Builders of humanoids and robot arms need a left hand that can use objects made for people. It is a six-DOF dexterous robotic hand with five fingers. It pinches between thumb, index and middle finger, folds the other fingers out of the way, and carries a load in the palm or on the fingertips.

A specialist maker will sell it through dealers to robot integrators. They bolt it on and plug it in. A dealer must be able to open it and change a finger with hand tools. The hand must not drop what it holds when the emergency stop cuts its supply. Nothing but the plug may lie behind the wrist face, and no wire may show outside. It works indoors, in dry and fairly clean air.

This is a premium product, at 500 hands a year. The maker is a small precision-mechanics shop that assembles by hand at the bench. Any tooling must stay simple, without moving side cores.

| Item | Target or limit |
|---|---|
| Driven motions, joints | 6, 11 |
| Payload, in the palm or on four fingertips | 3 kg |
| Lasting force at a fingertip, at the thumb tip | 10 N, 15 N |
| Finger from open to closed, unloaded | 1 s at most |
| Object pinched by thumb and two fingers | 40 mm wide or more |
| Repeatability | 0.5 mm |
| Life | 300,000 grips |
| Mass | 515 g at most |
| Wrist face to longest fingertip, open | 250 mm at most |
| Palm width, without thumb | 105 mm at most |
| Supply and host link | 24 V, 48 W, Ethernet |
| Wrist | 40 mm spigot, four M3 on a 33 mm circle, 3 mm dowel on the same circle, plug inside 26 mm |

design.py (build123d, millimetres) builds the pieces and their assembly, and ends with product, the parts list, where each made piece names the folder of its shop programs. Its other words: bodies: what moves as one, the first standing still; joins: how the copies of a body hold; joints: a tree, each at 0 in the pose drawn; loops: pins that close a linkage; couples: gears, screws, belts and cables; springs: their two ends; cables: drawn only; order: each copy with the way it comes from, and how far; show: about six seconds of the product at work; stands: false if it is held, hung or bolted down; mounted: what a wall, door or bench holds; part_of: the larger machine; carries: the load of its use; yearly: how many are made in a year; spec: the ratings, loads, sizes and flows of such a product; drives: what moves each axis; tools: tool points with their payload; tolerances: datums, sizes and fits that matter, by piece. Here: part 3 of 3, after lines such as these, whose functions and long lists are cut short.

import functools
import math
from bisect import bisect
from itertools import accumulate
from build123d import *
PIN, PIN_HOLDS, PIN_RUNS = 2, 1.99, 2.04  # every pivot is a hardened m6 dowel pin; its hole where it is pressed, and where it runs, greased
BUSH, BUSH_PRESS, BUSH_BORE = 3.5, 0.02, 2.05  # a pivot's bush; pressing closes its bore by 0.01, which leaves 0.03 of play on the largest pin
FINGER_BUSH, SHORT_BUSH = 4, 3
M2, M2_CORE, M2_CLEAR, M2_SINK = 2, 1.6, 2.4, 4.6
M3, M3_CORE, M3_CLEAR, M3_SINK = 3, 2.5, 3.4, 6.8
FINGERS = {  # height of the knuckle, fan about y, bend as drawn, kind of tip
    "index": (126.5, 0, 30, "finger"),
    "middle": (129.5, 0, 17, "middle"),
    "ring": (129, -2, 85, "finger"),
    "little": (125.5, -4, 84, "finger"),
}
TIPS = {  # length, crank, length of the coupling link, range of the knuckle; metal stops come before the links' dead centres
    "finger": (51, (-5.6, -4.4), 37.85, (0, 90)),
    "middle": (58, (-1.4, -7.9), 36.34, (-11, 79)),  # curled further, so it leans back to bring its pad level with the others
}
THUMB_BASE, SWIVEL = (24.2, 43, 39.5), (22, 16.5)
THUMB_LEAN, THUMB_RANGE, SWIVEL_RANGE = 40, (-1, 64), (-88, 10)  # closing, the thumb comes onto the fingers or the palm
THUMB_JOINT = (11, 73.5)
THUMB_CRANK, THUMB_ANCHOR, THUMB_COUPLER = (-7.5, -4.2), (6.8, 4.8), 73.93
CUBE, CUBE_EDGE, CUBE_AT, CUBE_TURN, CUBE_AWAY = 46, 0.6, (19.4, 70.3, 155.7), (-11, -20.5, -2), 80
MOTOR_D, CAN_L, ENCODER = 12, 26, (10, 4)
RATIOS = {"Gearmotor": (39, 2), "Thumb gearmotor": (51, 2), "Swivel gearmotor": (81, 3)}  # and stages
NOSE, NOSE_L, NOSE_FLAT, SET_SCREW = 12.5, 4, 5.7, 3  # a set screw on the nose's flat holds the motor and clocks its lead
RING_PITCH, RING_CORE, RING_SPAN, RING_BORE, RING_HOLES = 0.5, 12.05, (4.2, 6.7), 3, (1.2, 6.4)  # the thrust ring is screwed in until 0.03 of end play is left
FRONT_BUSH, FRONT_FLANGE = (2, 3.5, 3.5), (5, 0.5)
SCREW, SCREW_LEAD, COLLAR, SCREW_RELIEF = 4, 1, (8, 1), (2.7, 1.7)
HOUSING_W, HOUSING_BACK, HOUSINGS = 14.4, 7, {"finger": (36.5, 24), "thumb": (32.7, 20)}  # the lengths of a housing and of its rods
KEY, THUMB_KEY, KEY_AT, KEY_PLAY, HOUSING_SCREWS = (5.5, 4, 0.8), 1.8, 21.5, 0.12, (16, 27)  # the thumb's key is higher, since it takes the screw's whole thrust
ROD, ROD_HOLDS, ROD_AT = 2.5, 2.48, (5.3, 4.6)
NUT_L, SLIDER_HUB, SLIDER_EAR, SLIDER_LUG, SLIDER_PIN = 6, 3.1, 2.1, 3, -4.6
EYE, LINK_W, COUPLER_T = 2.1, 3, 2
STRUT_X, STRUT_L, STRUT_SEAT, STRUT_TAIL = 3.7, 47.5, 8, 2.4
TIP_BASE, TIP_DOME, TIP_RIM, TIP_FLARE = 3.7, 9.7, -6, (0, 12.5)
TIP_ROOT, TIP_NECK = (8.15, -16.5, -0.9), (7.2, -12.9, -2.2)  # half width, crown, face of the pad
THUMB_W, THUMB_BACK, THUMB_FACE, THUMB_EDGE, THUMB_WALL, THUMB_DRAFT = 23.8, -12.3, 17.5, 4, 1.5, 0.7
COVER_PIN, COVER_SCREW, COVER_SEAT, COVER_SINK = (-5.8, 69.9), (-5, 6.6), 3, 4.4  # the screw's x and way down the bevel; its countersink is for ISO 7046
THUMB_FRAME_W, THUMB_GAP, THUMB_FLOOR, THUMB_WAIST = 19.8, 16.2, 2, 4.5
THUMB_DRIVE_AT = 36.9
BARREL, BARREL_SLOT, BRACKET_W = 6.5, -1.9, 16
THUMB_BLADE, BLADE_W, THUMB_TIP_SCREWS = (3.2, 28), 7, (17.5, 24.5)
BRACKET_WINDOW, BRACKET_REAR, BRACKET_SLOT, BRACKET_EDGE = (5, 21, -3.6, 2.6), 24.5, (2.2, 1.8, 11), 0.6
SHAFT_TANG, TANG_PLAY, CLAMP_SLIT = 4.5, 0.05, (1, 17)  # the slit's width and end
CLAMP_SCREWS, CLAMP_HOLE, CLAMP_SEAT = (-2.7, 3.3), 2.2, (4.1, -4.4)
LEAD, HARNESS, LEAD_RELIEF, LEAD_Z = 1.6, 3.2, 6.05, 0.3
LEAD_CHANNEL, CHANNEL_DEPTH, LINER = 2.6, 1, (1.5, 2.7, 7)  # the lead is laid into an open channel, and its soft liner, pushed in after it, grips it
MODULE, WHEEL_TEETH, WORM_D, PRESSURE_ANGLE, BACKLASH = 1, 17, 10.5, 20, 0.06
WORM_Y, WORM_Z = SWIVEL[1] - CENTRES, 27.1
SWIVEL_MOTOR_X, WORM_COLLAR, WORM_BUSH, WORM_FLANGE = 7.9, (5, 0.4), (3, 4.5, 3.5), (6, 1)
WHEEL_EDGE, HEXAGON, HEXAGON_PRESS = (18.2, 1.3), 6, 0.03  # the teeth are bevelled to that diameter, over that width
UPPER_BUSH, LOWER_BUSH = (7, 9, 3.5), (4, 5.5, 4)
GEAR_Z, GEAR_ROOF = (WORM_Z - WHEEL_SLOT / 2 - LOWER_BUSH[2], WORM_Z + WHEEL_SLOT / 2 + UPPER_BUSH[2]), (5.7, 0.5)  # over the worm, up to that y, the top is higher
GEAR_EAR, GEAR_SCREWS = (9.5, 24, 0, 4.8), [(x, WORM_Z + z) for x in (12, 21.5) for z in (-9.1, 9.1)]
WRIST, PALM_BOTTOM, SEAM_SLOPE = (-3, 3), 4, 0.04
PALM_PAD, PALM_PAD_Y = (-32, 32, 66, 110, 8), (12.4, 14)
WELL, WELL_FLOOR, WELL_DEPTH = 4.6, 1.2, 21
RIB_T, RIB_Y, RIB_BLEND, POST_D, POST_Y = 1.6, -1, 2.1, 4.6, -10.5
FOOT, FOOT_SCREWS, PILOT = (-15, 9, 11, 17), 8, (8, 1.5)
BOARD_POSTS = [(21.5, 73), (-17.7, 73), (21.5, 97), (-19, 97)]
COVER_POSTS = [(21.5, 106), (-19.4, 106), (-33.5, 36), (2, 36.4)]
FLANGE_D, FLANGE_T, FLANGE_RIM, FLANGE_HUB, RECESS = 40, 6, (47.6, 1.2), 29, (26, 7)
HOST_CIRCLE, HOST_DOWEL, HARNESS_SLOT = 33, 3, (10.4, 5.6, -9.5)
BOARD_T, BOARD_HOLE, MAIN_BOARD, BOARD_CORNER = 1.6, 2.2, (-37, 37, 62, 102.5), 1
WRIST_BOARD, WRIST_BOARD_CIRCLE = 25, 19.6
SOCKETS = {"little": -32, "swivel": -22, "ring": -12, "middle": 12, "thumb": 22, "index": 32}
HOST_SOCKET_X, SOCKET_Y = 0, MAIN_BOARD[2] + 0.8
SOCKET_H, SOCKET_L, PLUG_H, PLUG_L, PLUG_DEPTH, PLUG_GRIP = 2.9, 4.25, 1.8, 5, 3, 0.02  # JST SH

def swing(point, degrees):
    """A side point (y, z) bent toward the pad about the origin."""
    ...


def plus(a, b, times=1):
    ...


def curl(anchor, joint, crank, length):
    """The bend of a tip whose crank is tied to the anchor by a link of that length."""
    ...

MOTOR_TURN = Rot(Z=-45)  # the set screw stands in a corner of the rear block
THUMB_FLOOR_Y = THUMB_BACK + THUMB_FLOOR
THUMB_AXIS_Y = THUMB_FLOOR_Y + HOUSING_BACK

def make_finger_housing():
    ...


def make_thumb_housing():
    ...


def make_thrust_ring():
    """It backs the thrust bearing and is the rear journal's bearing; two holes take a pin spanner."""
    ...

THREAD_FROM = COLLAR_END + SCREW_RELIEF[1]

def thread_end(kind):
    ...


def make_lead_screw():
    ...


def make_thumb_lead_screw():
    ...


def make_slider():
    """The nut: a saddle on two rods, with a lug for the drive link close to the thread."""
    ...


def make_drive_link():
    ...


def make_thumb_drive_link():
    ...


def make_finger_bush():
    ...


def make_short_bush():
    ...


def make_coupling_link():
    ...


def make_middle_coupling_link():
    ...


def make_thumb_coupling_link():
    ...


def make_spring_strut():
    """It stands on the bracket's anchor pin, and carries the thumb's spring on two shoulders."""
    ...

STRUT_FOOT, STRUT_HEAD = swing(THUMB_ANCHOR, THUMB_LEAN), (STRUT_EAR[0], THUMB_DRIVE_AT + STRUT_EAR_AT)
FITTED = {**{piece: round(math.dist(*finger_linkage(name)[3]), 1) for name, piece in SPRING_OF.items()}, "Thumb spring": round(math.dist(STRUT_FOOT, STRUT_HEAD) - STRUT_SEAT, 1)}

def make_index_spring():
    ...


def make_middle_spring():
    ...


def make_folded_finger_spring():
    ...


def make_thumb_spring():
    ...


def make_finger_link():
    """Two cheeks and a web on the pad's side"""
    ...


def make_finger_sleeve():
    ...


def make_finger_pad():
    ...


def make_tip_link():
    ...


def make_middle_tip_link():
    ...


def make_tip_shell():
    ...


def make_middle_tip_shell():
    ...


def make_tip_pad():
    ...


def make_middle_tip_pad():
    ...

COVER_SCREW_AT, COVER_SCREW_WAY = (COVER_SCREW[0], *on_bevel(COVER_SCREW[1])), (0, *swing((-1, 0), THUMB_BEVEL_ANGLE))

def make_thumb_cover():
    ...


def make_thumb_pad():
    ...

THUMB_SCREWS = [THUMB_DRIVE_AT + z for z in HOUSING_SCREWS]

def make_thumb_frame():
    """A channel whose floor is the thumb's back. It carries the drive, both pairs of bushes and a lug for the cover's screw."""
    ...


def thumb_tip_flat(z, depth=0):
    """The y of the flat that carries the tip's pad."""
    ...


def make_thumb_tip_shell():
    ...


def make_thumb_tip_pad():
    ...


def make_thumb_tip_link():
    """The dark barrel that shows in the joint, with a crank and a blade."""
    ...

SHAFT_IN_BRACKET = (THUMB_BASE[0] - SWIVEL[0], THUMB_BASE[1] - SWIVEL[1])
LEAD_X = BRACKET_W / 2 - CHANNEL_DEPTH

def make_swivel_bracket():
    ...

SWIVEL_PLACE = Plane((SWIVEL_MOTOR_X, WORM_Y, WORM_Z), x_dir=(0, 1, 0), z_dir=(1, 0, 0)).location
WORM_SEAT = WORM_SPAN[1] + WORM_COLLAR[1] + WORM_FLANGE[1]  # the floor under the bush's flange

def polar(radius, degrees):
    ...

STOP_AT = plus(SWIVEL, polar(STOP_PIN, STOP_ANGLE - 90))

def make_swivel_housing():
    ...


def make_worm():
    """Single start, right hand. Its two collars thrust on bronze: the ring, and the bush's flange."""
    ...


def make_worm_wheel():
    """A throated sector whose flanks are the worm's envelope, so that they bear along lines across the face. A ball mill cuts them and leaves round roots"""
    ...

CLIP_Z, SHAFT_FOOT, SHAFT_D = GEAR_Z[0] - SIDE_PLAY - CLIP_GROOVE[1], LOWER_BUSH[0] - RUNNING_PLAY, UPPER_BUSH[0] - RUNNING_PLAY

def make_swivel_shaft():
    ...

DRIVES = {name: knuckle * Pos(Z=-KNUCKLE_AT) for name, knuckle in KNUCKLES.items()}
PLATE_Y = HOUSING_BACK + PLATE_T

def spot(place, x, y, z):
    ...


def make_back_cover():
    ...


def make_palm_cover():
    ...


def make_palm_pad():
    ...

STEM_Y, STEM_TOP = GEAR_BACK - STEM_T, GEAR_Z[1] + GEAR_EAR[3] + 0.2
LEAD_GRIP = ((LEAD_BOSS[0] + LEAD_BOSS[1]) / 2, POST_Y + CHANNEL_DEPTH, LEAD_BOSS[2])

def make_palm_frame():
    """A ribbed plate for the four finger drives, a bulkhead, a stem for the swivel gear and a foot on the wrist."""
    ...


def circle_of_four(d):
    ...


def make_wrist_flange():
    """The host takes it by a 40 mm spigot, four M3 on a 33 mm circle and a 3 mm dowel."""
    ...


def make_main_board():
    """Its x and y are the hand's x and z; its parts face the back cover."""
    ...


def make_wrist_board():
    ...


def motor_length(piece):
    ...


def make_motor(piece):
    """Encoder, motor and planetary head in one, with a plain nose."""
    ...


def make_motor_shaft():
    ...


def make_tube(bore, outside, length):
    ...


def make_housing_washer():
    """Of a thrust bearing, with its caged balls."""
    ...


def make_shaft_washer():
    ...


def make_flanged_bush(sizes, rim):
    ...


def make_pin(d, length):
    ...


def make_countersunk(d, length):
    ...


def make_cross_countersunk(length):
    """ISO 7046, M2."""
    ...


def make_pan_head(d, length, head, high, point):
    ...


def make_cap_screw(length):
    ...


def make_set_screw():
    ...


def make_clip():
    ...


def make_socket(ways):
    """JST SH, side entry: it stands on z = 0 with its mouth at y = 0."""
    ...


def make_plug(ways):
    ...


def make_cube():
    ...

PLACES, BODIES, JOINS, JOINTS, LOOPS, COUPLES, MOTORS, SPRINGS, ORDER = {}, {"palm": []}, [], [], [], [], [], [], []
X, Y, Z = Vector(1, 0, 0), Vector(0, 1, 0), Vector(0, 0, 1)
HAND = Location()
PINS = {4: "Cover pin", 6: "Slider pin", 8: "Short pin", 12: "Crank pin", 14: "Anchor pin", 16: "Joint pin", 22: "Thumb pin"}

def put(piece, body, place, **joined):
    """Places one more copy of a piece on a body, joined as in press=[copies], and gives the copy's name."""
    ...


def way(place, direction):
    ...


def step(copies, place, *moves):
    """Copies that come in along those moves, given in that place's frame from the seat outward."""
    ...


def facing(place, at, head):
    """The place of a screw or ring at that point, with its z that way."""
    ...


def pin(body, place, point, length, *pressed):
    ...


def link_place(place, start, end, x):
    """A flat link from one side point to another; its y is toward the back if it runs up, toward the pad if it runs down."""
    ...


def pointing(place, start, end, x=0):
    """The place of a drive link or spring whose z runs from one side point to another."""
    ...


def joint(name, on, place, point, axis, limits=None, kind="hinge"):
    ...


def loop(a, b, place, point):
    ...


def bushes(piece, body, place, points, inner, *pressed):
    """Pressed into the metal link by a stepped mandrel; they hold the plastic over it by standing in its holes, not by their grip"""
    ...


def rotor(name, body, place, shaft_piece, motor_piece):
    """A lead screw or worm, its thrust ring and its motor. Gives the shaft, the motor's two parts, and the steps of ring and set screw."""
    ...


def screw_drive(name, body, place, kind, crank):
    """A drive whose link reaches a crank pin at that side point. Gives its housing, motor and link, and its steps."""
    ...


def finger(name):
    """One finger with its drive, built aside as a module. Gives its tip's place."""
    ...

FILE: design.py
def thumb():
    """The thumb with its drive and bracket, built aside. Gives the places of bracket, body and tip, and the bracket's name."""
    bracket_at = Pos(THUMB_BASE) * Rot(Z=180)
    first = bracket_at * Rot(THUMB_LEAN, 0, 0)
    anchor = STRUT_FOOT
    tip_bend = curl(anchor, THUMB_JOINT, THUMB_CRANK, THUMB_COUPLER)
    second = first * Pos(0, *THUMB_JOINT) * Rot(-tip_bend, 0, 0)
    crank = plus(THUMB_JOINT, swing(THUMB_CRANK, tip_bend))
    drive = first * Pos(0, THUMB_AXIS_Y, THUMB_DRIVE_AT) * Rot(Z=180)
    joint("thumb swivel", "palm", Pos(*SWIVEL, WORM_Z), (0, 0), Z, SWIVEL_RANGE)
    joint("thumb", "thumb swivel", first, (0, 0), -X, [THUMB_LEAN - v for v in reversed(THUMB_RANGE)])
    joint("thumb tip", "thumb", second, (0, 0), -X)
    joint("thumb coupler", "thumb swivel", bracket_at, THUMB_ANCHOR, -X)
    joint("thumb strut", "thumb swivel", bracket_at * Pos(X=STRUT_X), THUMB_ANCHOR, -X)
    _, motor, link, steps = screw_drive("thumb", "thumb", drive, "thumb", (THUMB_AXIS_Y - crank[0], crank[1] - THUMB_DRIVE_AT))
    loop("thumb drive link", "thumb tip", second, THUMB_CRANK)
    loop("thumb coupler", "thumb drive link", second, THUMB_CRANK)
    along = Vector(0, *plus(STRUT_HEAD, anchor, -1)).normalized()
    LOOPS.append({"between": ["thumb strut", "thumb"], "at": spot(first, STRUT_X, *STRUT_HEAD), "axis": way(first, X), "type": "slot", "along": way(first, along)})
    # The slider pushes 308 N lasting and 331 N at the limit, on an arm of 6.5 to 8.6 mm: at least 1.9 N m and 15 N at the tip lasting, and 2 N m at the limit
    MOTORS.append({"joint": "thumb", "by": motor, "rated": 1.4, "peak": 2, "speed": 70})

    bracket, frame, cover = put("Swivel bracket", "thumb swivel", bracket_at), put("Thumb frame", "thumb", first), put("Thumb cover", "thumb", first)
    right, left = bushes("Thumb bush", "thumb", first, [(0, 0), THUMB_JOINT], THUMB_GAP / 2, frame, cover)
    cover_pins = [put(PINS[4], "thumb", facing(first, (side * (THUMB_W / 2 - 4.2), *COVER_PIN), X * side), press=[frame]) for side in (1, -1)]
    barrel, shell = put("Thumb tip link", "thumb tip", second), put("Thumb tip shell", "thumb tip", second)
    crank_right, crank_left = bushes("Crank bush", "thumb tip", second, [THUMB_CRANK], BRACKET_W / 2 - SHORT_BUSH, barrel)
    coupler = put("Thumb coupling link", "thumb coupler", link_place(first, crank, anchor, -COUPLER_T / 2))
    strut = put("Spring strut", "thumb strut", link_place(first, anchor, STRUT_HEAD, STRUT_X - COUPLER_T / 2))
    seat = plus(anchor, (along.Y, along.Z), STRUT_SEAT)
    spring = put("Thumb spring", "thumb strut", pointing(first, seat, STRUT_HEAD, STRUT_X))
    SPRINGS.append({"copy": spring, "from": ["thumb strut", spot(first, STRUT_X, *seat)], "to": ["thumb", spot(first, STRUT_X, *STRUT_HEAD)]})
    liner = put("Lead liner", "thumb swivel", facing(bracket_at, (LEAD_X, BRACKET_WINDOW[1], LEAD_Z), Y), press=[bracket])
    ORDER.append({"group": "thumb tip", "steps": [
        {"put": [barrel]}, step(crank_right, second, X * 8), step(crank_left, second, X * -8), step(shell, second, Z * 30),
        step([put("Countersunk screw, patch lock", "thumb tip", facing(second, (0, thumb_tip_flat(z) - 0.05, z), Y)) for z in THUMB_TIP_SCREWS], second, Y * 12),
        step(put("Thumb tip pad", "thumb tip", second, glue=[shell], snap=[shell]), second, Y * 10)]})  # bonded over silicone primer, out to its edges
    ORDER.append({"group": "thumb drive", "steps": [
        *steps, step(coupler, first, Y * 12), step("@thumb tip", first, Z * 15), step(pin("thumb drive link", second, THUMB_CRANK, 16, link), second, X * 20)]})
    ORDER.append({"group": "thumb", "steps": [
        {"put": [frame]}, step("@thumb drive", first, Y * 2.2, Z * 18, Y * 30),
        step([put("Countersunk screw, patch lock", "thumb", facing(first, (0, THUMB_BACK, z), -Y)) for z in THUMB_SCREWS], first, Y * -10),
        step(spring, first, Y * 12), step(strut, first, along * -50), step(bracket, first, Z * -20), step(liner, bracket_at, Y * 12),
        step(put(PINS[14], "thumb swivel", facing(bracket_at, (-BRACKET_W / 2, *THUMB_ANCHOR), X), press=[bracket]), first, X * -20),
        step(cover, first, Y * 32), step([*right, cover_pins[0]], first, X * 10), step([*left, cover_pins[1]], first, X * -10),
        step([pin("thumb swivel", bracket_at, (0, 0), 22, bracket), pin("thumb tip", second, (0, 0), 22, barrel)], first, X * 26),
        step(put("Thumb cover screw, patch lock", "thumb", facing(first, COVER_SCREW_AT, -Vector(COVER_SCREW_WAY))), first, Vector(COVER_SCREW_WAY) * -10),
        step(put("Thumb pad", "thumb", first, snap=[cover]), first, Y * 8)]})
    return bracket_at, first, second, bracket


def swivel_gear():
    """The worm gear that swings the thumb, built aside. Gives its shaft's name."""
    place, axis = SWIVEL_PLACE, Pos(*SWIVEL, 0)
    housing = put("Swivel housing", "palm", HAND)
    worm, motor, ring, set_screw = rotor("swivel worm", "palm", place, "Worm", "Swivel gearmotor")
    shaft = put("Swivel shaft", "thumb swivel", axis)
    wheel = put("Worm wheel", "thumb swivel", axis * Pos(Z=WORM_Z) * Rot(Z=-90), press=[shaft])
    stop = put(PINS[12], "palm", Pos(*STOP_AT, WORM_Z - 6), press=[housing])
    COUPLES.append({"follows": "swivel worm", "drive": "thumb swivel", "ratio": -WHEEL_TEETH, "between": [worm, wheel]})
    # Gearhead (0.73) and worm with its bushes (0.31) give 1 N m at this bridge's limit, which lies under the motor's lasting current
    MOTORS.append({"joint": "thumb swivel", "by": motor, "rated": 0.75, "peak": 0.95, "speed": 107})
    ORDER.append({"group": "swivel gear", "steps": [
        {"put": [housing]}, step(put("Worm bush", "palm", place * Pos(Z=WORM_SEAT), press=[housing]), HAND, X * -28),
        step(worm, HAND, X * -28), ring, step(motor, HAND, X * -12), set_screw,
        step(put("Lower bush", "palm", axis * Pos(Z=GEAR_Z[0]), press=[housing]), HAND, Z * -10),
        step(put("Upper bush", "palm", axis * Pos(Z=GEAR_Z[1] - UPPER_BUSH[2]), press=[housing]), HAND, Z * 10),
        step(wheel, HAND, Y * 18), step(shaft, HAND, Z * 20), step(put("E-clip", "thumb swivel", axis * Pos(Z=CLIP_Z) * Rot(Z=180)), HAND, Y * 8), step(stop, HAND, Z * 16)]})
    return shaft


BOARD_PLACE, WRIST_PLACE = Plane.XZ.offset(-POST_Y).location, Pos(*WRIST, 0)
PLUG_Y, PLUG_Z = POST_Y - BOARD_T - SOCKET_H / 2, SOCKET_Y + PLUG_DEPTH - PLUG_L

frame = put("Palm frame", "palm", HAND)
TIP_PLACES = {name: finger(name) for name in FINGERS}
BRACKET_PLACE, THUMB_PLACE, TIP_PLACES["thumb"], bracket = thumb()
shaft = swivel_gear()
board = put("Main board", "palm", BOARD_PLACE)
edge = [(kind, BOARD_PLACE * Pos(x, SOCKET_Y, BOARD_T)) for kind, x in (*(("Motor", x) for x in SOCKETS.values()), ("Harness", HOST_SOCKET_X))]
sockets = [put(f"{kind} socket", "palm", place, solder=[board]) for kind, place in edge]
plugs = [put(f"{kind} plug", "palm", place, press=[socket]) for (kind, place), socket in zip(edge, sockets)]  # keyed friction locks that pull out by hand
ORDER += [
    {"group": "main board", "steps": [{"put": [board]}, step(sockets, HAND, Y * -6)]},
    {"put": [frame]},
    step("@swivel gear", HAND, Y * 30),
    step([put("Countersunk screw, patch lock", "palm", facing(HAND, (x, STEM_Y, z), -Y)) for x, z in GEAR_SCREWS], HAND, Y * -12),
    step(put("Wrist flange", "palm", WRIST_PLACE), HAND, Z * -10),
    step([put("Flange screw, patch lock", "palm", facing(WRIST_PLACE, (side * FOOT_SCREWS, 0, RECESS[1]), -Z)) for side in (-1, 1)], HAND, Z * -20),
    step(put("Wrist board", "palm", WRIST_PLACE * Pos(Z=RECESS[1]) * Rot(180, 0, 0)), HAND, Z * -12),
    step([put("Pan screw, patch lock", "palm", facing(WRIST_PLACE, (*point, RECESS[1] - BOARD_T), -Z)) for point in circle_of_four(WRIST_BOARD_CIRCLE)], HAND, Z * -14)]
for name, drive in DRIVES.items():
    ORDER += [step(f"@{name}", drive, Y * -1.5, Z * 75),
              step([put("Countersunk screw, patch lock", "palm", facing(drive, (0, PLATE_Y, z), Y)) for z in HOUSING_SCREWS], HAND, Y * 10)]
cover_screws = [put("Back cover screw", "palm", facing(HAND, (x, PLATE_Y + WELL_FLOOR, z), Y)) for x, z in COVER_POSTS]
ORDER += [
    step("@main board", HAND, Y * -10),
    step([put("Pan screw, patch lock", "palm", facing(HAND, (x, POST_Y - BOARD_T, z), -Y)) for x, z in BOARD_POSTS], HAND, Y * -10),
    # For service, both covers lift straight off with the fingers open and the thumb swung out
    step(cover := put("Palm cover", "palm", HAND), HAND, Y * 24.2, X * -100),
    step([put("Pan screw, patch lock", "palm", facing(HAND, (x, PLATE_Y + WELL_FLOOR, z), Y)) for x, z in BOARD_POSTS], HAND, Y * 10),
    # The thumb comes with its lead and plug, which go in through the notch; all sockets still lie open at the back
    step("@thumb", HAND, Y * 40),
    step([put("Clamp screw, patch lock", "thumb swivel", facing(BRACKET_PLACE, (CLAMP_SEAT[1], SHAFT_IN_BRACKET[1], z), -X)) for z in CLAMP_SCREWS], HAND, X * 30),
    step(put("Lead liner", "palm", Pos(LEAD_GRIP), press=[frame]), HAND, Z * 9, Y * -20),
    step(plugs, HAND, Z * -8),
    step(put("Back cover", "palm", HAND), HAND, Y * -40),
    step(cover_screws[0], HAND, Y * 31.5, X * 40),
    step(cover_screws[1:], HAND, Y * 100),
    step(put("Palm pad", "palm", HAND, snap=[cover]), HAND, Y * 6, X * 85)]
JOINS.append([bracket, shaft, "clamp"])
CUBE_PLACE = Pos(CUBE_AT) * Rot(Z=CUBE_TURN[0]) * Rot(X=CUBE_TURN[1]) * Rot(Y=CUBE_TURN[2])
ORDER.append(step(put("Cube", "cube", CUBE_PLACE), CUBE_PLACE, X * CUBE_AWAY))
JOINTS.append({"name": "cube", "type": "slide", "on": "palm", "moves": "cube", "at": CUBE_AT, "axis": way(CUBE_PLACE, X), "range": [0, CUBE_AWAY], "loose": True})


def copies(piece, shape):
    return [place * shape for place in PLACES[piece]]


if __name__ == "__main__":
    assembly = Compound(children=[
        *copies("Palm frame", make_palm_frame()),  # Palm frame
        *copies("Wrist flange", make_wrist_flange()),  # Wrist flange

        *copies("Wrist board", make_wrist_board()),  # Wrist board
        *copies("Main board", make_main_board()),  # Main board
        *copies("Back cover", make_back_cover()),  # Back cover
        *copies("Palm cover", make_palm_cover()),  # Palm cover
        *copies("Palm pad", make_palm_pad()),  # Palm pad
        *copies("Finger housing", make_finger_housing()),  # Finger housing
        *copies("Thumb housing", make_thumb_housing()),  # Thumb housing
        *copies("Lead screw", make_lead_screw()),  # Lead screw
        *copies("Thumb lead screw", make_thumb_lead_screw()),  # Thumb lead screw
        *copies("Thrust ring, thread lock", make_thrust_ring()),  # Thrust ring, thread lock
        *copies("Slider", make_slider()),  # Slider
        *copies("Drive link", make_drive_link()),  # Drive link
        *copies("Thumb drive link", make_thumb_drive_link()),  # Thumb drive link
        *copies("Coupling link", make_coupling_link()),  # Coupling link
        *copies("Middle coupling link", make_middle_coupling_link()),  # Middle coupling link
        *copies("Thumb coupling link", make_thumb_coupling_link()),  # Thumb coupling link
        *copies("Spring strut", make_spring_strut()),  # Spring strut
        *copies("Index spring", make_index_spring()),  # Index spring
        *copies("Middle spring", make_middle_spring()),  # Middle spring
        *copies("Folded finger spring", make_folded_finger_spring()),  # Folded finger spring
        *copies("Thumb spring", make_thumb_spring()),  # Thumb spring
        *copies("Finger link", make_finger_link()),  # Finger link
        *copies("Finger sleeve", make_finger_sleeve()),  # Finger sleeve
        *copies("Finger pad", make_finger_pad()),  # Finger pad
        *copies("Tip link", make_tip_link()),  # Tip link
        *copies("Tip shell", make_tip_shell()),  # Tip shell
        *copies("Tip pad", make_tip_pad()),  # Tip pad
        *copies("Middle tip link", make_middle_tip_link()),  # Middle tip link
        *copies("Middle tip shell", make_middle_tip_shell()),  # Middle tip shell
        *copies("Middle tip pad", make_middle_tip_pad()),  # Middle tip pad
        *copies("Thumb frame", make_thumb_frame()),  # Thumb frame
        *copies("Thumb cover", make_thumb_cover()),  # Thumb cover
        *copies("Thumb pad", make_thumb_pad()),  # Thumb pad
        *copies("Thumb tip link", make_thumb_tip_link()),  # Thumb tip link
        *copies("Thumb tip shell", make_thumb_tip_shell()),  # Thumb tip shell
        *copies("Thumb tip pad", make_thumb_tip_pad()),  # Thumb tip pad
        *copies("Swivel bracket", make_swivel_bracket()),  # Swivel bracket
        *copies("Swivel housing", make_swivel_housing()),  # Swivel housing
        *copies("Swivel shaft", make_swivel_shaft()),  # Swivel shaft
        *copies("Worm", make_worm()),  # Worm
        *copies("Worm wheel", make_worm_wheel()),  # Worm wheel
        *copies("Finger bush", make_finger_bush()),  # Finger bush
        *copies("Thumb bush", make_short_bush()),  # Thumb bush
        *copies("Crank bush", make_short_bush()),  # Crank bush
        *copies("Gearmotor", make_motor("Gearmotor")),  # Gearmotor
        *copies("Gearmotor shaft", make_motor_shaft()),  # Gearmotor shaft
        *copies("Thumb gearmotor", make_motor("Thumb gearmotor")),  # Thumb gearmotor
        *copies("Thumb gearmotor shaft", make_motor_shaft()),  # Thumb gearmotor shaft
        *copies("Swivel gearmotor", make_motor("Swivel gearmotor")),  # Swivel gearmotor
        *copies("Swivel gearmotor shaft", make_motor_shaft()),  # Swivel gearmotor shaft
        *copies("Thrust bearing housing washer", make_housing_washer()),  # Thrust bearing housing washer
        *copies("Thrust bearing shaft washer", make_shaft_washer()),  # Thrust bearing shaft washer
        *copies("Guide rod", make_pin(ROD, HOUSINGS["finger"][1])),  # Guide rod
        *copies("Thumb guide rod", make_pin(ROD, HOUSINGS["thumb"][1])),  # Thumb guide rod
        *copies("Cover pin", make_pin(PIN, 4)),  # Cover pin
        *copies("Slider pin", make_pin(PIN, 6)),  # Slider pin
        *copies("Short pin", make_pin(PIN, 8)),  # Short pin
        *copies("Crank pin", make_pin(PIN, 12)),  # Crank pin
        *copies("Anchor pin", make_pin(PIN, 14)),  # Anchor pin
        *copies("Joint pin", make_pin(PIN, 16)),  # Joint pin
        *copies("Thumb pin", make_pin(PIN, 22)),  # Thumb pin
        *copies("Front bush", make_flanged_bush(FRONT_BUSH, FRONT_FLANGE)),  # Front bush
        *copies("Worm bush", make_flanged_bush(WORM_BUSH, WORM_FLANGE)),  # Worm bush
        *copies("Upper bush", make_tube(*UPPER_BUSH)),  # Upper bush
        *copies("Lower bush", make_tube(*LOWER_BUSH)),  # Lower bush
        *copies("E-clip", make_clip()),  # E-clip
        *copies("Lead liner", make_tube(LEAD, *LINER[1:])),  # Lead liner
        *copies("Countersunk screw, patch lock", make_countersunk(M2, 5)),  # Countersunk screw, patch lock
        *copies("Thumb cover screw, patch lock", make_cross_countersunk(6)),  # Thumb cover screw, patch lock
        *copies("Flange screw, patch lock", make_countersunk(M3, 10)),  # Flange screw, patch lock
        *copies("Pan screw, patch lock", make_pan_head(M2, 5, 4, 1.6, 0.24)),  # Pan screw, patch lock
        *copies("Clamp screw, patch lock", make_cap_screw(12)),  # Clamp screw, patch lock
        *copies("Motor set screw, patch lock", make_set_screw()),  # Motor set screw, patch lock
        *copies("Tip screw", make_pan_head(2.2, 6.5, 4.2, 1.83, 1.76)),  # Tip screw
        *copies("Back cover screw", make_pan_head(2.2, 28, 4.2, 1.83, 1.76)),  # Back cover screw
        *copies("Motor socket", make_socket(6)),  # Motor socket
        *copies("Motor plug", make_plug(6)),  # Motor plug
        *copies("Harness socket", make_socket(10)),  # Harness socket
        *copies("Harness plug", make_plug(10)),  # Harness plug
        *copies("Cube", make_cube()),  # Cube
    ])


# ================================================================ product
LIGHT, DARK = "#c6c6c4 plastic", "#55555a rubber"
SHELL, SILICONE = {"material": "PC-ABS", "finish": LIGHT}, {"material": "silicone", "finish": DARK}
BLACK, BRIGHT = ({"material": "aluminium 7075-T6", "finish": finish} for finish in ("#1b1b1e anodised aluminium", "aluminium"))
HARD_BAR, BRONZE, DARK_BRONZE, WIRE = ({"material": material, "finish": finish} for material, finish in (
    ("stainless steel 420", "stainless steel"), ("phosphor bronze", "bronze"), ("phosphor bronze", "#34302c blackened bronze"), ("spring steel", "steel")))
HARD_STRIP, TOUGH_BAR = ({"material": material, "finish": "blackened steel"} for material in ("spring steel", "alloy steel 42CrMo4"))
FLANGE, BOARD = {"material": "aluminium 6061-T6", "finish": "aluminium"}, {"material": "FR4", "finish": "green"}


def thread(male, d, pitch, z0, z1, place=HAND):
    return {"threads": [{"male": male, "d": d, "pitch": pitch, "from": spot(place, 0, 0, z0), "to": spot(place, 0, 0, z1)}]}


def gearmotor(piece):
    ratio, stages = RATIOS[piece]
    name = f"coreless gear motor 12 mm, 24 V, 4 mN m continuous at 0.58 A, 33000 rpm without load, planetary {ratio}:1, magnetic encoder, lead anchored in its cap"
    return {piece: {"bought": name, "material": "steel", "finish": "stainless steel", "grams": {2: 21, 3: 23}[stages]},
            f"{piece} shaft": {"bought": name, "material": "steel", "finish": "steel", "grams": 0.8}}


def bush(bore, outside, length):
    return {"bought": f"wrapped bush {bore} x {outside} x {length}", "material": "mild steel strip with sintered bronze and PTFE lining", "finish": "steel"}


def bronze_bush(sizes, flange=None):
    return {"bought": "bronze bush {} x {} x {}".format(*sizes) + (", flange {} x {}".format(*flange) if flange else ""), **BRONZE}


def dowel(d, length):
    return {"bought": f"hardened dowel pin {d} m6 x {length}, steel, DIN 6325", "material": "hardened steel, 60 HRC", "finish": "ground steel"}


def connector(name):
    return {"bought": name, "material": "PA6", "finish": "#e8e2d0 plastic"}


# Screws, rods, worm, thrust bearings and pins are greased with a PTFE grease
RING_THREAD = thread(False, NOSE, RING_PITCH, NOSE_L + 0.1, RING_SPAN[1] + 0.3)
MADE = {
    "Palm frame": BRIGHT, "Wrist flange": FLANGE, "Back cover": SHELL, "Palm cover": SHELL, "Palm pad": SILICONE, "Main board": BOARD, "Wrist board": BOARD,
    "Finger housing": {**BLACK, **RING_THREAD}, "Thumb housing": {**BLACK, **RING_THREAD}, "Thrust ring, thread lock": {**BRONZE, **thread(True, NOSE, RING_PITCH, *RING_SPAN)},
    **{piece: {**TOUGH_BAR, **thread(True, SCREW, SCREW_LEAD, THREAD_FROM, thread_end(kind))} for piece, kind in (("Lead screw", "finger"), ("Thumb lead screw", "thumb"))},
    "Slider": {**BRONZE, **thread(False, SCREW, SCREW_LEAD, -NUT_L / 2, NUT_L / 2)}, "Drive link": BLACK, "Thumb drive link": BLACK,
    "Coupling link": HARD_STRIP, "Middle coupling link": HARD_STRIP, "Thumb coupling link": HARD_STRIP, "Spring strut": HARD_STRIP, **dict.fromkeys(FITTED, WIRE),
    "Finger link": BLACK, "Finger sleeve": SHELL, "Finger pad": SILICONE,
    "Tip link": BRIGHT, "Tip shell": SHELL, "Tip pad": SILICONE, "Middle tip link": BRIGHT, "Middle tip shell": SHELL, "Middle tip pad": SILICONE,
    "Thumb frame": BRIGHT, "Thumb cover": SHELL, "Thumb pad": SILICONE,
    "Thumb tip link": {**BLACK, "finish": "dark grey anodised aluminium"}, "Thumb tip shell": SHELL, "Thumb tip pad": SILICONE,
    "Swivel bracket": BRIGHT, "Swivel housing": {**BLACK, **thread(False, NOSE, RING_PITCH, NOSE_L + 0.1, RING_SPAN[1] + 0.3, SWIVEL_PLACE)},
    "Swivel shaft": TOUGH_BAR, "Worm": HARD_BAR, "Worm wheel": BRONZE,
    "Finger bush": DARK_BRONZE, "Thumb bush": DARK_BRONZE, "Crank bush": {**DARK_BRONZE, "folder": "thumb_bush"}}
BOUGHT = {
    **gearmotor("Gearmotor"), **gearmotor("Thumb gearmotor"), **gearmotor("Swivel gearmotor"),
    **{f"Thrust bearing {side} washer": {"bought": "thrust ball bearing F6-12M, 6 x 12 x 4.5, 1.6 kN static", "material": "bearing steel 100Cr6", "finish": "ground steel", "grams": grams}
       for side, grams in (("housing", 1.35), ("shaft", 0.8))},
    **{piece: dowel(PIN, length) for length, piece in PINS.items()},
    "Guide rod": dowel(ROD, HOUSINGS["finger"][1]), "Thumb guide rod": dowel(ROD, HOUSINGS["thumb"][1]),
    "Front bush": bronze_bush(FRONT_BUSH, FRONT_FLANGE), "Worm bush": bronze_bush(WORM_BUSH, WORM_FLANGE), "Upper bush": bronze_bush(UPPER_BUSH), "Lower bush": bush(*LOWER_BUSH),
    "Countersunk screw, patch lock": {"bought": "ISO10642 M2x5"},
    "Thumb cover screw, patch lock": {"bought": "countersunk screw with cross recess, ISO 7046, M2 x 6", "material": "stainless steel 304", "finish": "stainless steel", **thread(True, M2, 0.4, -1.2, -6)},
    "Flange screw, patch lock": {"bought": "ISO10642 M3x10"}, "Pan screw, patch lock": {"bought": "ISO7045 M2x5"},
    "Clamp screw, patch lock": {"bought": "ISO4762 M2x12"}, "Motor set screw, patch lock": {"bought": f"ISO4026 M2x{SET_SCREW}"},
    "Tip screw": {"bought": "TAPPING 2.2x6.5"}, "Back cover screw": {"bought": "TAPPING 2.2x28"},
    "E-clip": {"bought": "DIN6799 3.2"},
    "Lead liner": {"bought": "strain relief sleeve {} x {} x {}".format(*LINER), "material": "silicone", "finish": "black rubber"},
    "Motor socket": connector("JST SM06B-SRSS-TB socket, 6 ways, 1 A"), "Motor plug": connector("JST SHR-06V-S plug, 6 ways, 1 A"),
    "Harness socket": connector("JST SM10B-SRSS-TB socket, 10 ways, 1 A"), "Harness plug": connector("JST SHR-10V-S plug, 10 ways, 1 A"),
    "Cube": {"bought": "acrylic cube 46 mm", "material": "acrylic", "finish": "#8a62d2 plastic", "prop": True}}


def lead(d, *points):
    """points: (body, place, point, direction)"""
    return {"d": d, "finish": "black rubber", "through": [[body, spot(place, *at), way(place, direction.normalized())] for body, place, at, direction in points]}


def plug(x):
    return "palm", HAND, (x, PLUG_Y, PLUG_Z), Z


def encoder(body, place, piece, degrees):
    """Where a motor's lead leaves: on the encoder's side, that far round from the nose's flat, heading along the can."""
    x, y = polar(ENCODER[0] / 2, degrees)
    return body, place, (x, y, ENCODER[1] / 2 - motor_length(piece)), Vector(x, y, 0).normalized() + Z


PAYLOAD, FINGER_FORCE, THUMB_FORCE = 3, 10, 15  # kg, N, N
HOLD = [bend for _, _, bend, _ in FINGERS.values()]


def pose(fingers, lean, swivel):
    """The joints' values for those bends of the four fingers, lean of the thumb and swivel."""
    return {**{name: bend - row[2] for (name, row), bend in zip(FINGERS.items(), fingers)}, "thumb": THUMB_LEAN - lean, "thumb swivel": swivel}


product = {
    "name": "Five-finger dexterous robot hand, six drives, left",
    "yearly": 500,
    "pieces": {**{name: {"folder": name.split(",")[0].lower().replace(" ", "_"), **kind} for name, kind in MADE.items()}, **BOUGHT},
    "bodies": BODIES,
    "joins": JOINS,
    "joints": JOINTS,
    "loops": LOOPS,
    "couples": COUPLES,
    "springs": SPRINGS,
    "drives": MOTORS,
    "tools": [
        {"on": "Palm pad-1", "at": (0, PALM_PAD_Y[1], (PALM_PAD[2] + PALM_PAD[3]) / 2), "payload_kg": PAYLOAD},
        *({"on": pad, "at": spot(TIP_PLACES[name], 0, TIP_NECK[2], TIPS[FINGERS[name][3]][0] - TIP_DOME), "payload_kg": PAYLOAD / len(FINGERS)}
          for name, pad in zip(FINGERS, ("Tip pad-1", "Middle tip pad-1", "Tip pad-2", "Tip pad-3")))],
    # Supply: 24 V, 2 A, from the host through the wrist board's socket, its 2.5 A fuse and the ten-core harness (three cores a pole, 1 A each; four for Ethernet).
    # On the main board: reverse diode, shunt and clamp, then the 24 V motor rail; a 0.6 A converter gives 3.3 V for controller, Ethernet and encoders.
    # Each motor has its own DRV8231A bridge, which limits it to 0.62 A (the swivel's to 0.47 A) and reports its current; each encoder has a timer input.
    # One six-core lead joins both to their socket. From the shunt the controller holds the sum to 2 A; a winding has 7 ohms, so six drives pushing at stall take 0.7 A.
    # It counts each winding's heat and cuts back to the lasting 0.58 A (2.4 W); screws and worm then hold the grip by themselves, without brakes.
    # The host's stop button cuts the 24 V. The rail's capacitors last 30 ms, in which the motors are braked and the six positions written to flash,
    # so the hand starts again with its grip kept. Only a new hand seeks its zeros, at the open ends, against metal stops, at a third of the current.
    # The thumb's lead is gripped at its motor, in the bracket beside the swivel's axis, and on the frame's stem, and slides nowhere. A loop beside the motor takes up
    # the thumb's bend, and one that hangs free behind the stem the 10 mm of the swivel; neither bends under 5 mm. A lead's six cores are drawn as one
    "cables": [
        *(lead(LEAD, encoder("palm", drive * MOTOR_TURN, "Gearmotor", 0), plug(SOCKETS[name])) for name, drive in DRIVES.items()),
        lead(LEAD, encoder("palm", SWIVEL_PLACE, "Swivel gearmotor", 135), ("palm", HAND, (SOCKETS["swivel"] - 1, -11, 40), Z - Y * 0.6), plug(SOCKETS["swivel"])),
        lead(LEAD, encoder("thumb", THUMB_PLACE * Pos(0, THUMB_AXIS_Y, THUMB_DRIVE_AT) * Rot(Z=180) * MOTOR_TURN, "Thumb gearmotor", 180),
             *(("thumb", THUMB_PLACE, (LEAD_X, y, z), direction) for y, z, direction in ((-8.6, 14, Z), (-8.6, 21, Z), (-2.2, 27.4, Y), (4.2, 21, -Z), (4.2, 14, -Z))),
             ("thumb swivel", BRACKET_PLACE, (LEAD_X, 8, 0.4), Y - Z * 0.3),
             *(("thumb swivel", BRACKET_PLACE, (LEAD_X, BRACKET_WINDOW[1] + along, LEAD_Z), Y) for along in (0, LINER[2])),
             *(("palm", HAND, at, direction) for at, direction in (((14, -9, 41), -Y - X * 0.25), ((10, -18, 30), -Z), ((16, -14, 19.5), X + Y * 0.6))),
             *(("palm", Pos(LEAD_GRIP), (0, 0, along), Z) for along in (0, LINER[2])), plug(SOCKETS["thumb"])),
        lead(HARNESS, ("palm", WRIST_PLACE, (0, -10.6, RECESS[1]), Z), ("palm", WRIST_PLACE, (0, -10.6, FOOT[3]), Z), ("palm", HAND, (-3.5, PLUG_Y, 40), Z), plug(HOST_SOCKET_X))],
    "order": ORDER,
    "show": [
        {"move": {**pose((12, 5, *HOLD[2:]), 52, 0), "cube": CUBE_AWAY}, "seconds": 0.7},
        {"move": pose((0, -11, 0, 0), 63, -86), "seconds": 1},
        {"move": pose((88, 78, 88, 88), 54, -86), "seconds": 1},
        {"move": pose((0, -11, 0, 0), 56, 0), "seconds": 1},
        {"move": pose((44, -6, 5, 5), 22, 0), "seconds": 0.8},
        {"move": pose((12, 5, *HOLD[2:]), 52, 0), "seconds": 0.9},
        {"move": {"cube": 0}, "seconds": 0.5},
        {"move": pose(HOLD, THUMB_LEAN, 0), "seconds": 0.5}],
    "carries": [{"on": [f"Finger link-{k}" for k in (1, 2, 3, 4)], "newtons": 10 * PAYLOAD, "way": (0, 0, 1)}],
    "tolerances": {
        **{piece: {"features": [{"at": ((BUSH + BUSH_PRESS) / 2, 0, 1), "size": "js6"}]} for piece in ("Finger bush", "Thumb bush", "Crank bush")},
        "Swivel shaft": {"features": [{"at": (side * flats / 2, 0, z), "place": 0.012} for flats, z in ((HEXAGON + HEXAGON_PRESS, WORM_Z), (SHAFT_TANG, THUMB_BASE[2])) for side in (-1, 1)]},
        "Swivel bracket": {"features": [{"at": (SHAFT_IN_BRACKET[0] + side * (SHAFT_TANG + TANG_PLAY) / 2, SHAFT_IN_BRACKET[1], 0), "place": 0.012} for side in (-1, 1)]},
        "Thumb cover": {"features": [{"at": (THUMB_W / 2 - 1, *point), "d": BUSH, "position": 0.05} for point in ((0, 0), THUMB_JOINT)]},  # one jig with hardened bushes guides both reamers
        "Thumb frame": {"features": [{"at": (side * KEY[1] / 2, THUMB_FLOOR_Y - KEY[2] / 2, THUMB_DRIVE_AT + KEY_AT), "place": 0.03} for side in (-1, 1)]}},
    "stands": False,
    "mounted": ["Wrist flange-1"],
    "part_of": "humanoid robot or robot arm",
    "spec": {
        "grams": 515, "volts": 24, "watts": 48,
        "mates": [["Wrist flange-1", f"PCD {HOST_CIRCLE}"]],
        "loads": [{"on": link, "newtons": newtons, "way": way(TIP_PLACES[name], -Y), "at": spot(TIP_PLACES[name], 0, -5, along)} for name, link, newtons, along in (
            ("index", "Tip link-1", FINGER_FORCE, 40), ("middle", "Middle tip link-1", FINGER_FORCE, 45), ("thumb", "Thumb tip link-1", THUMB_FORCE, 26))]},
}
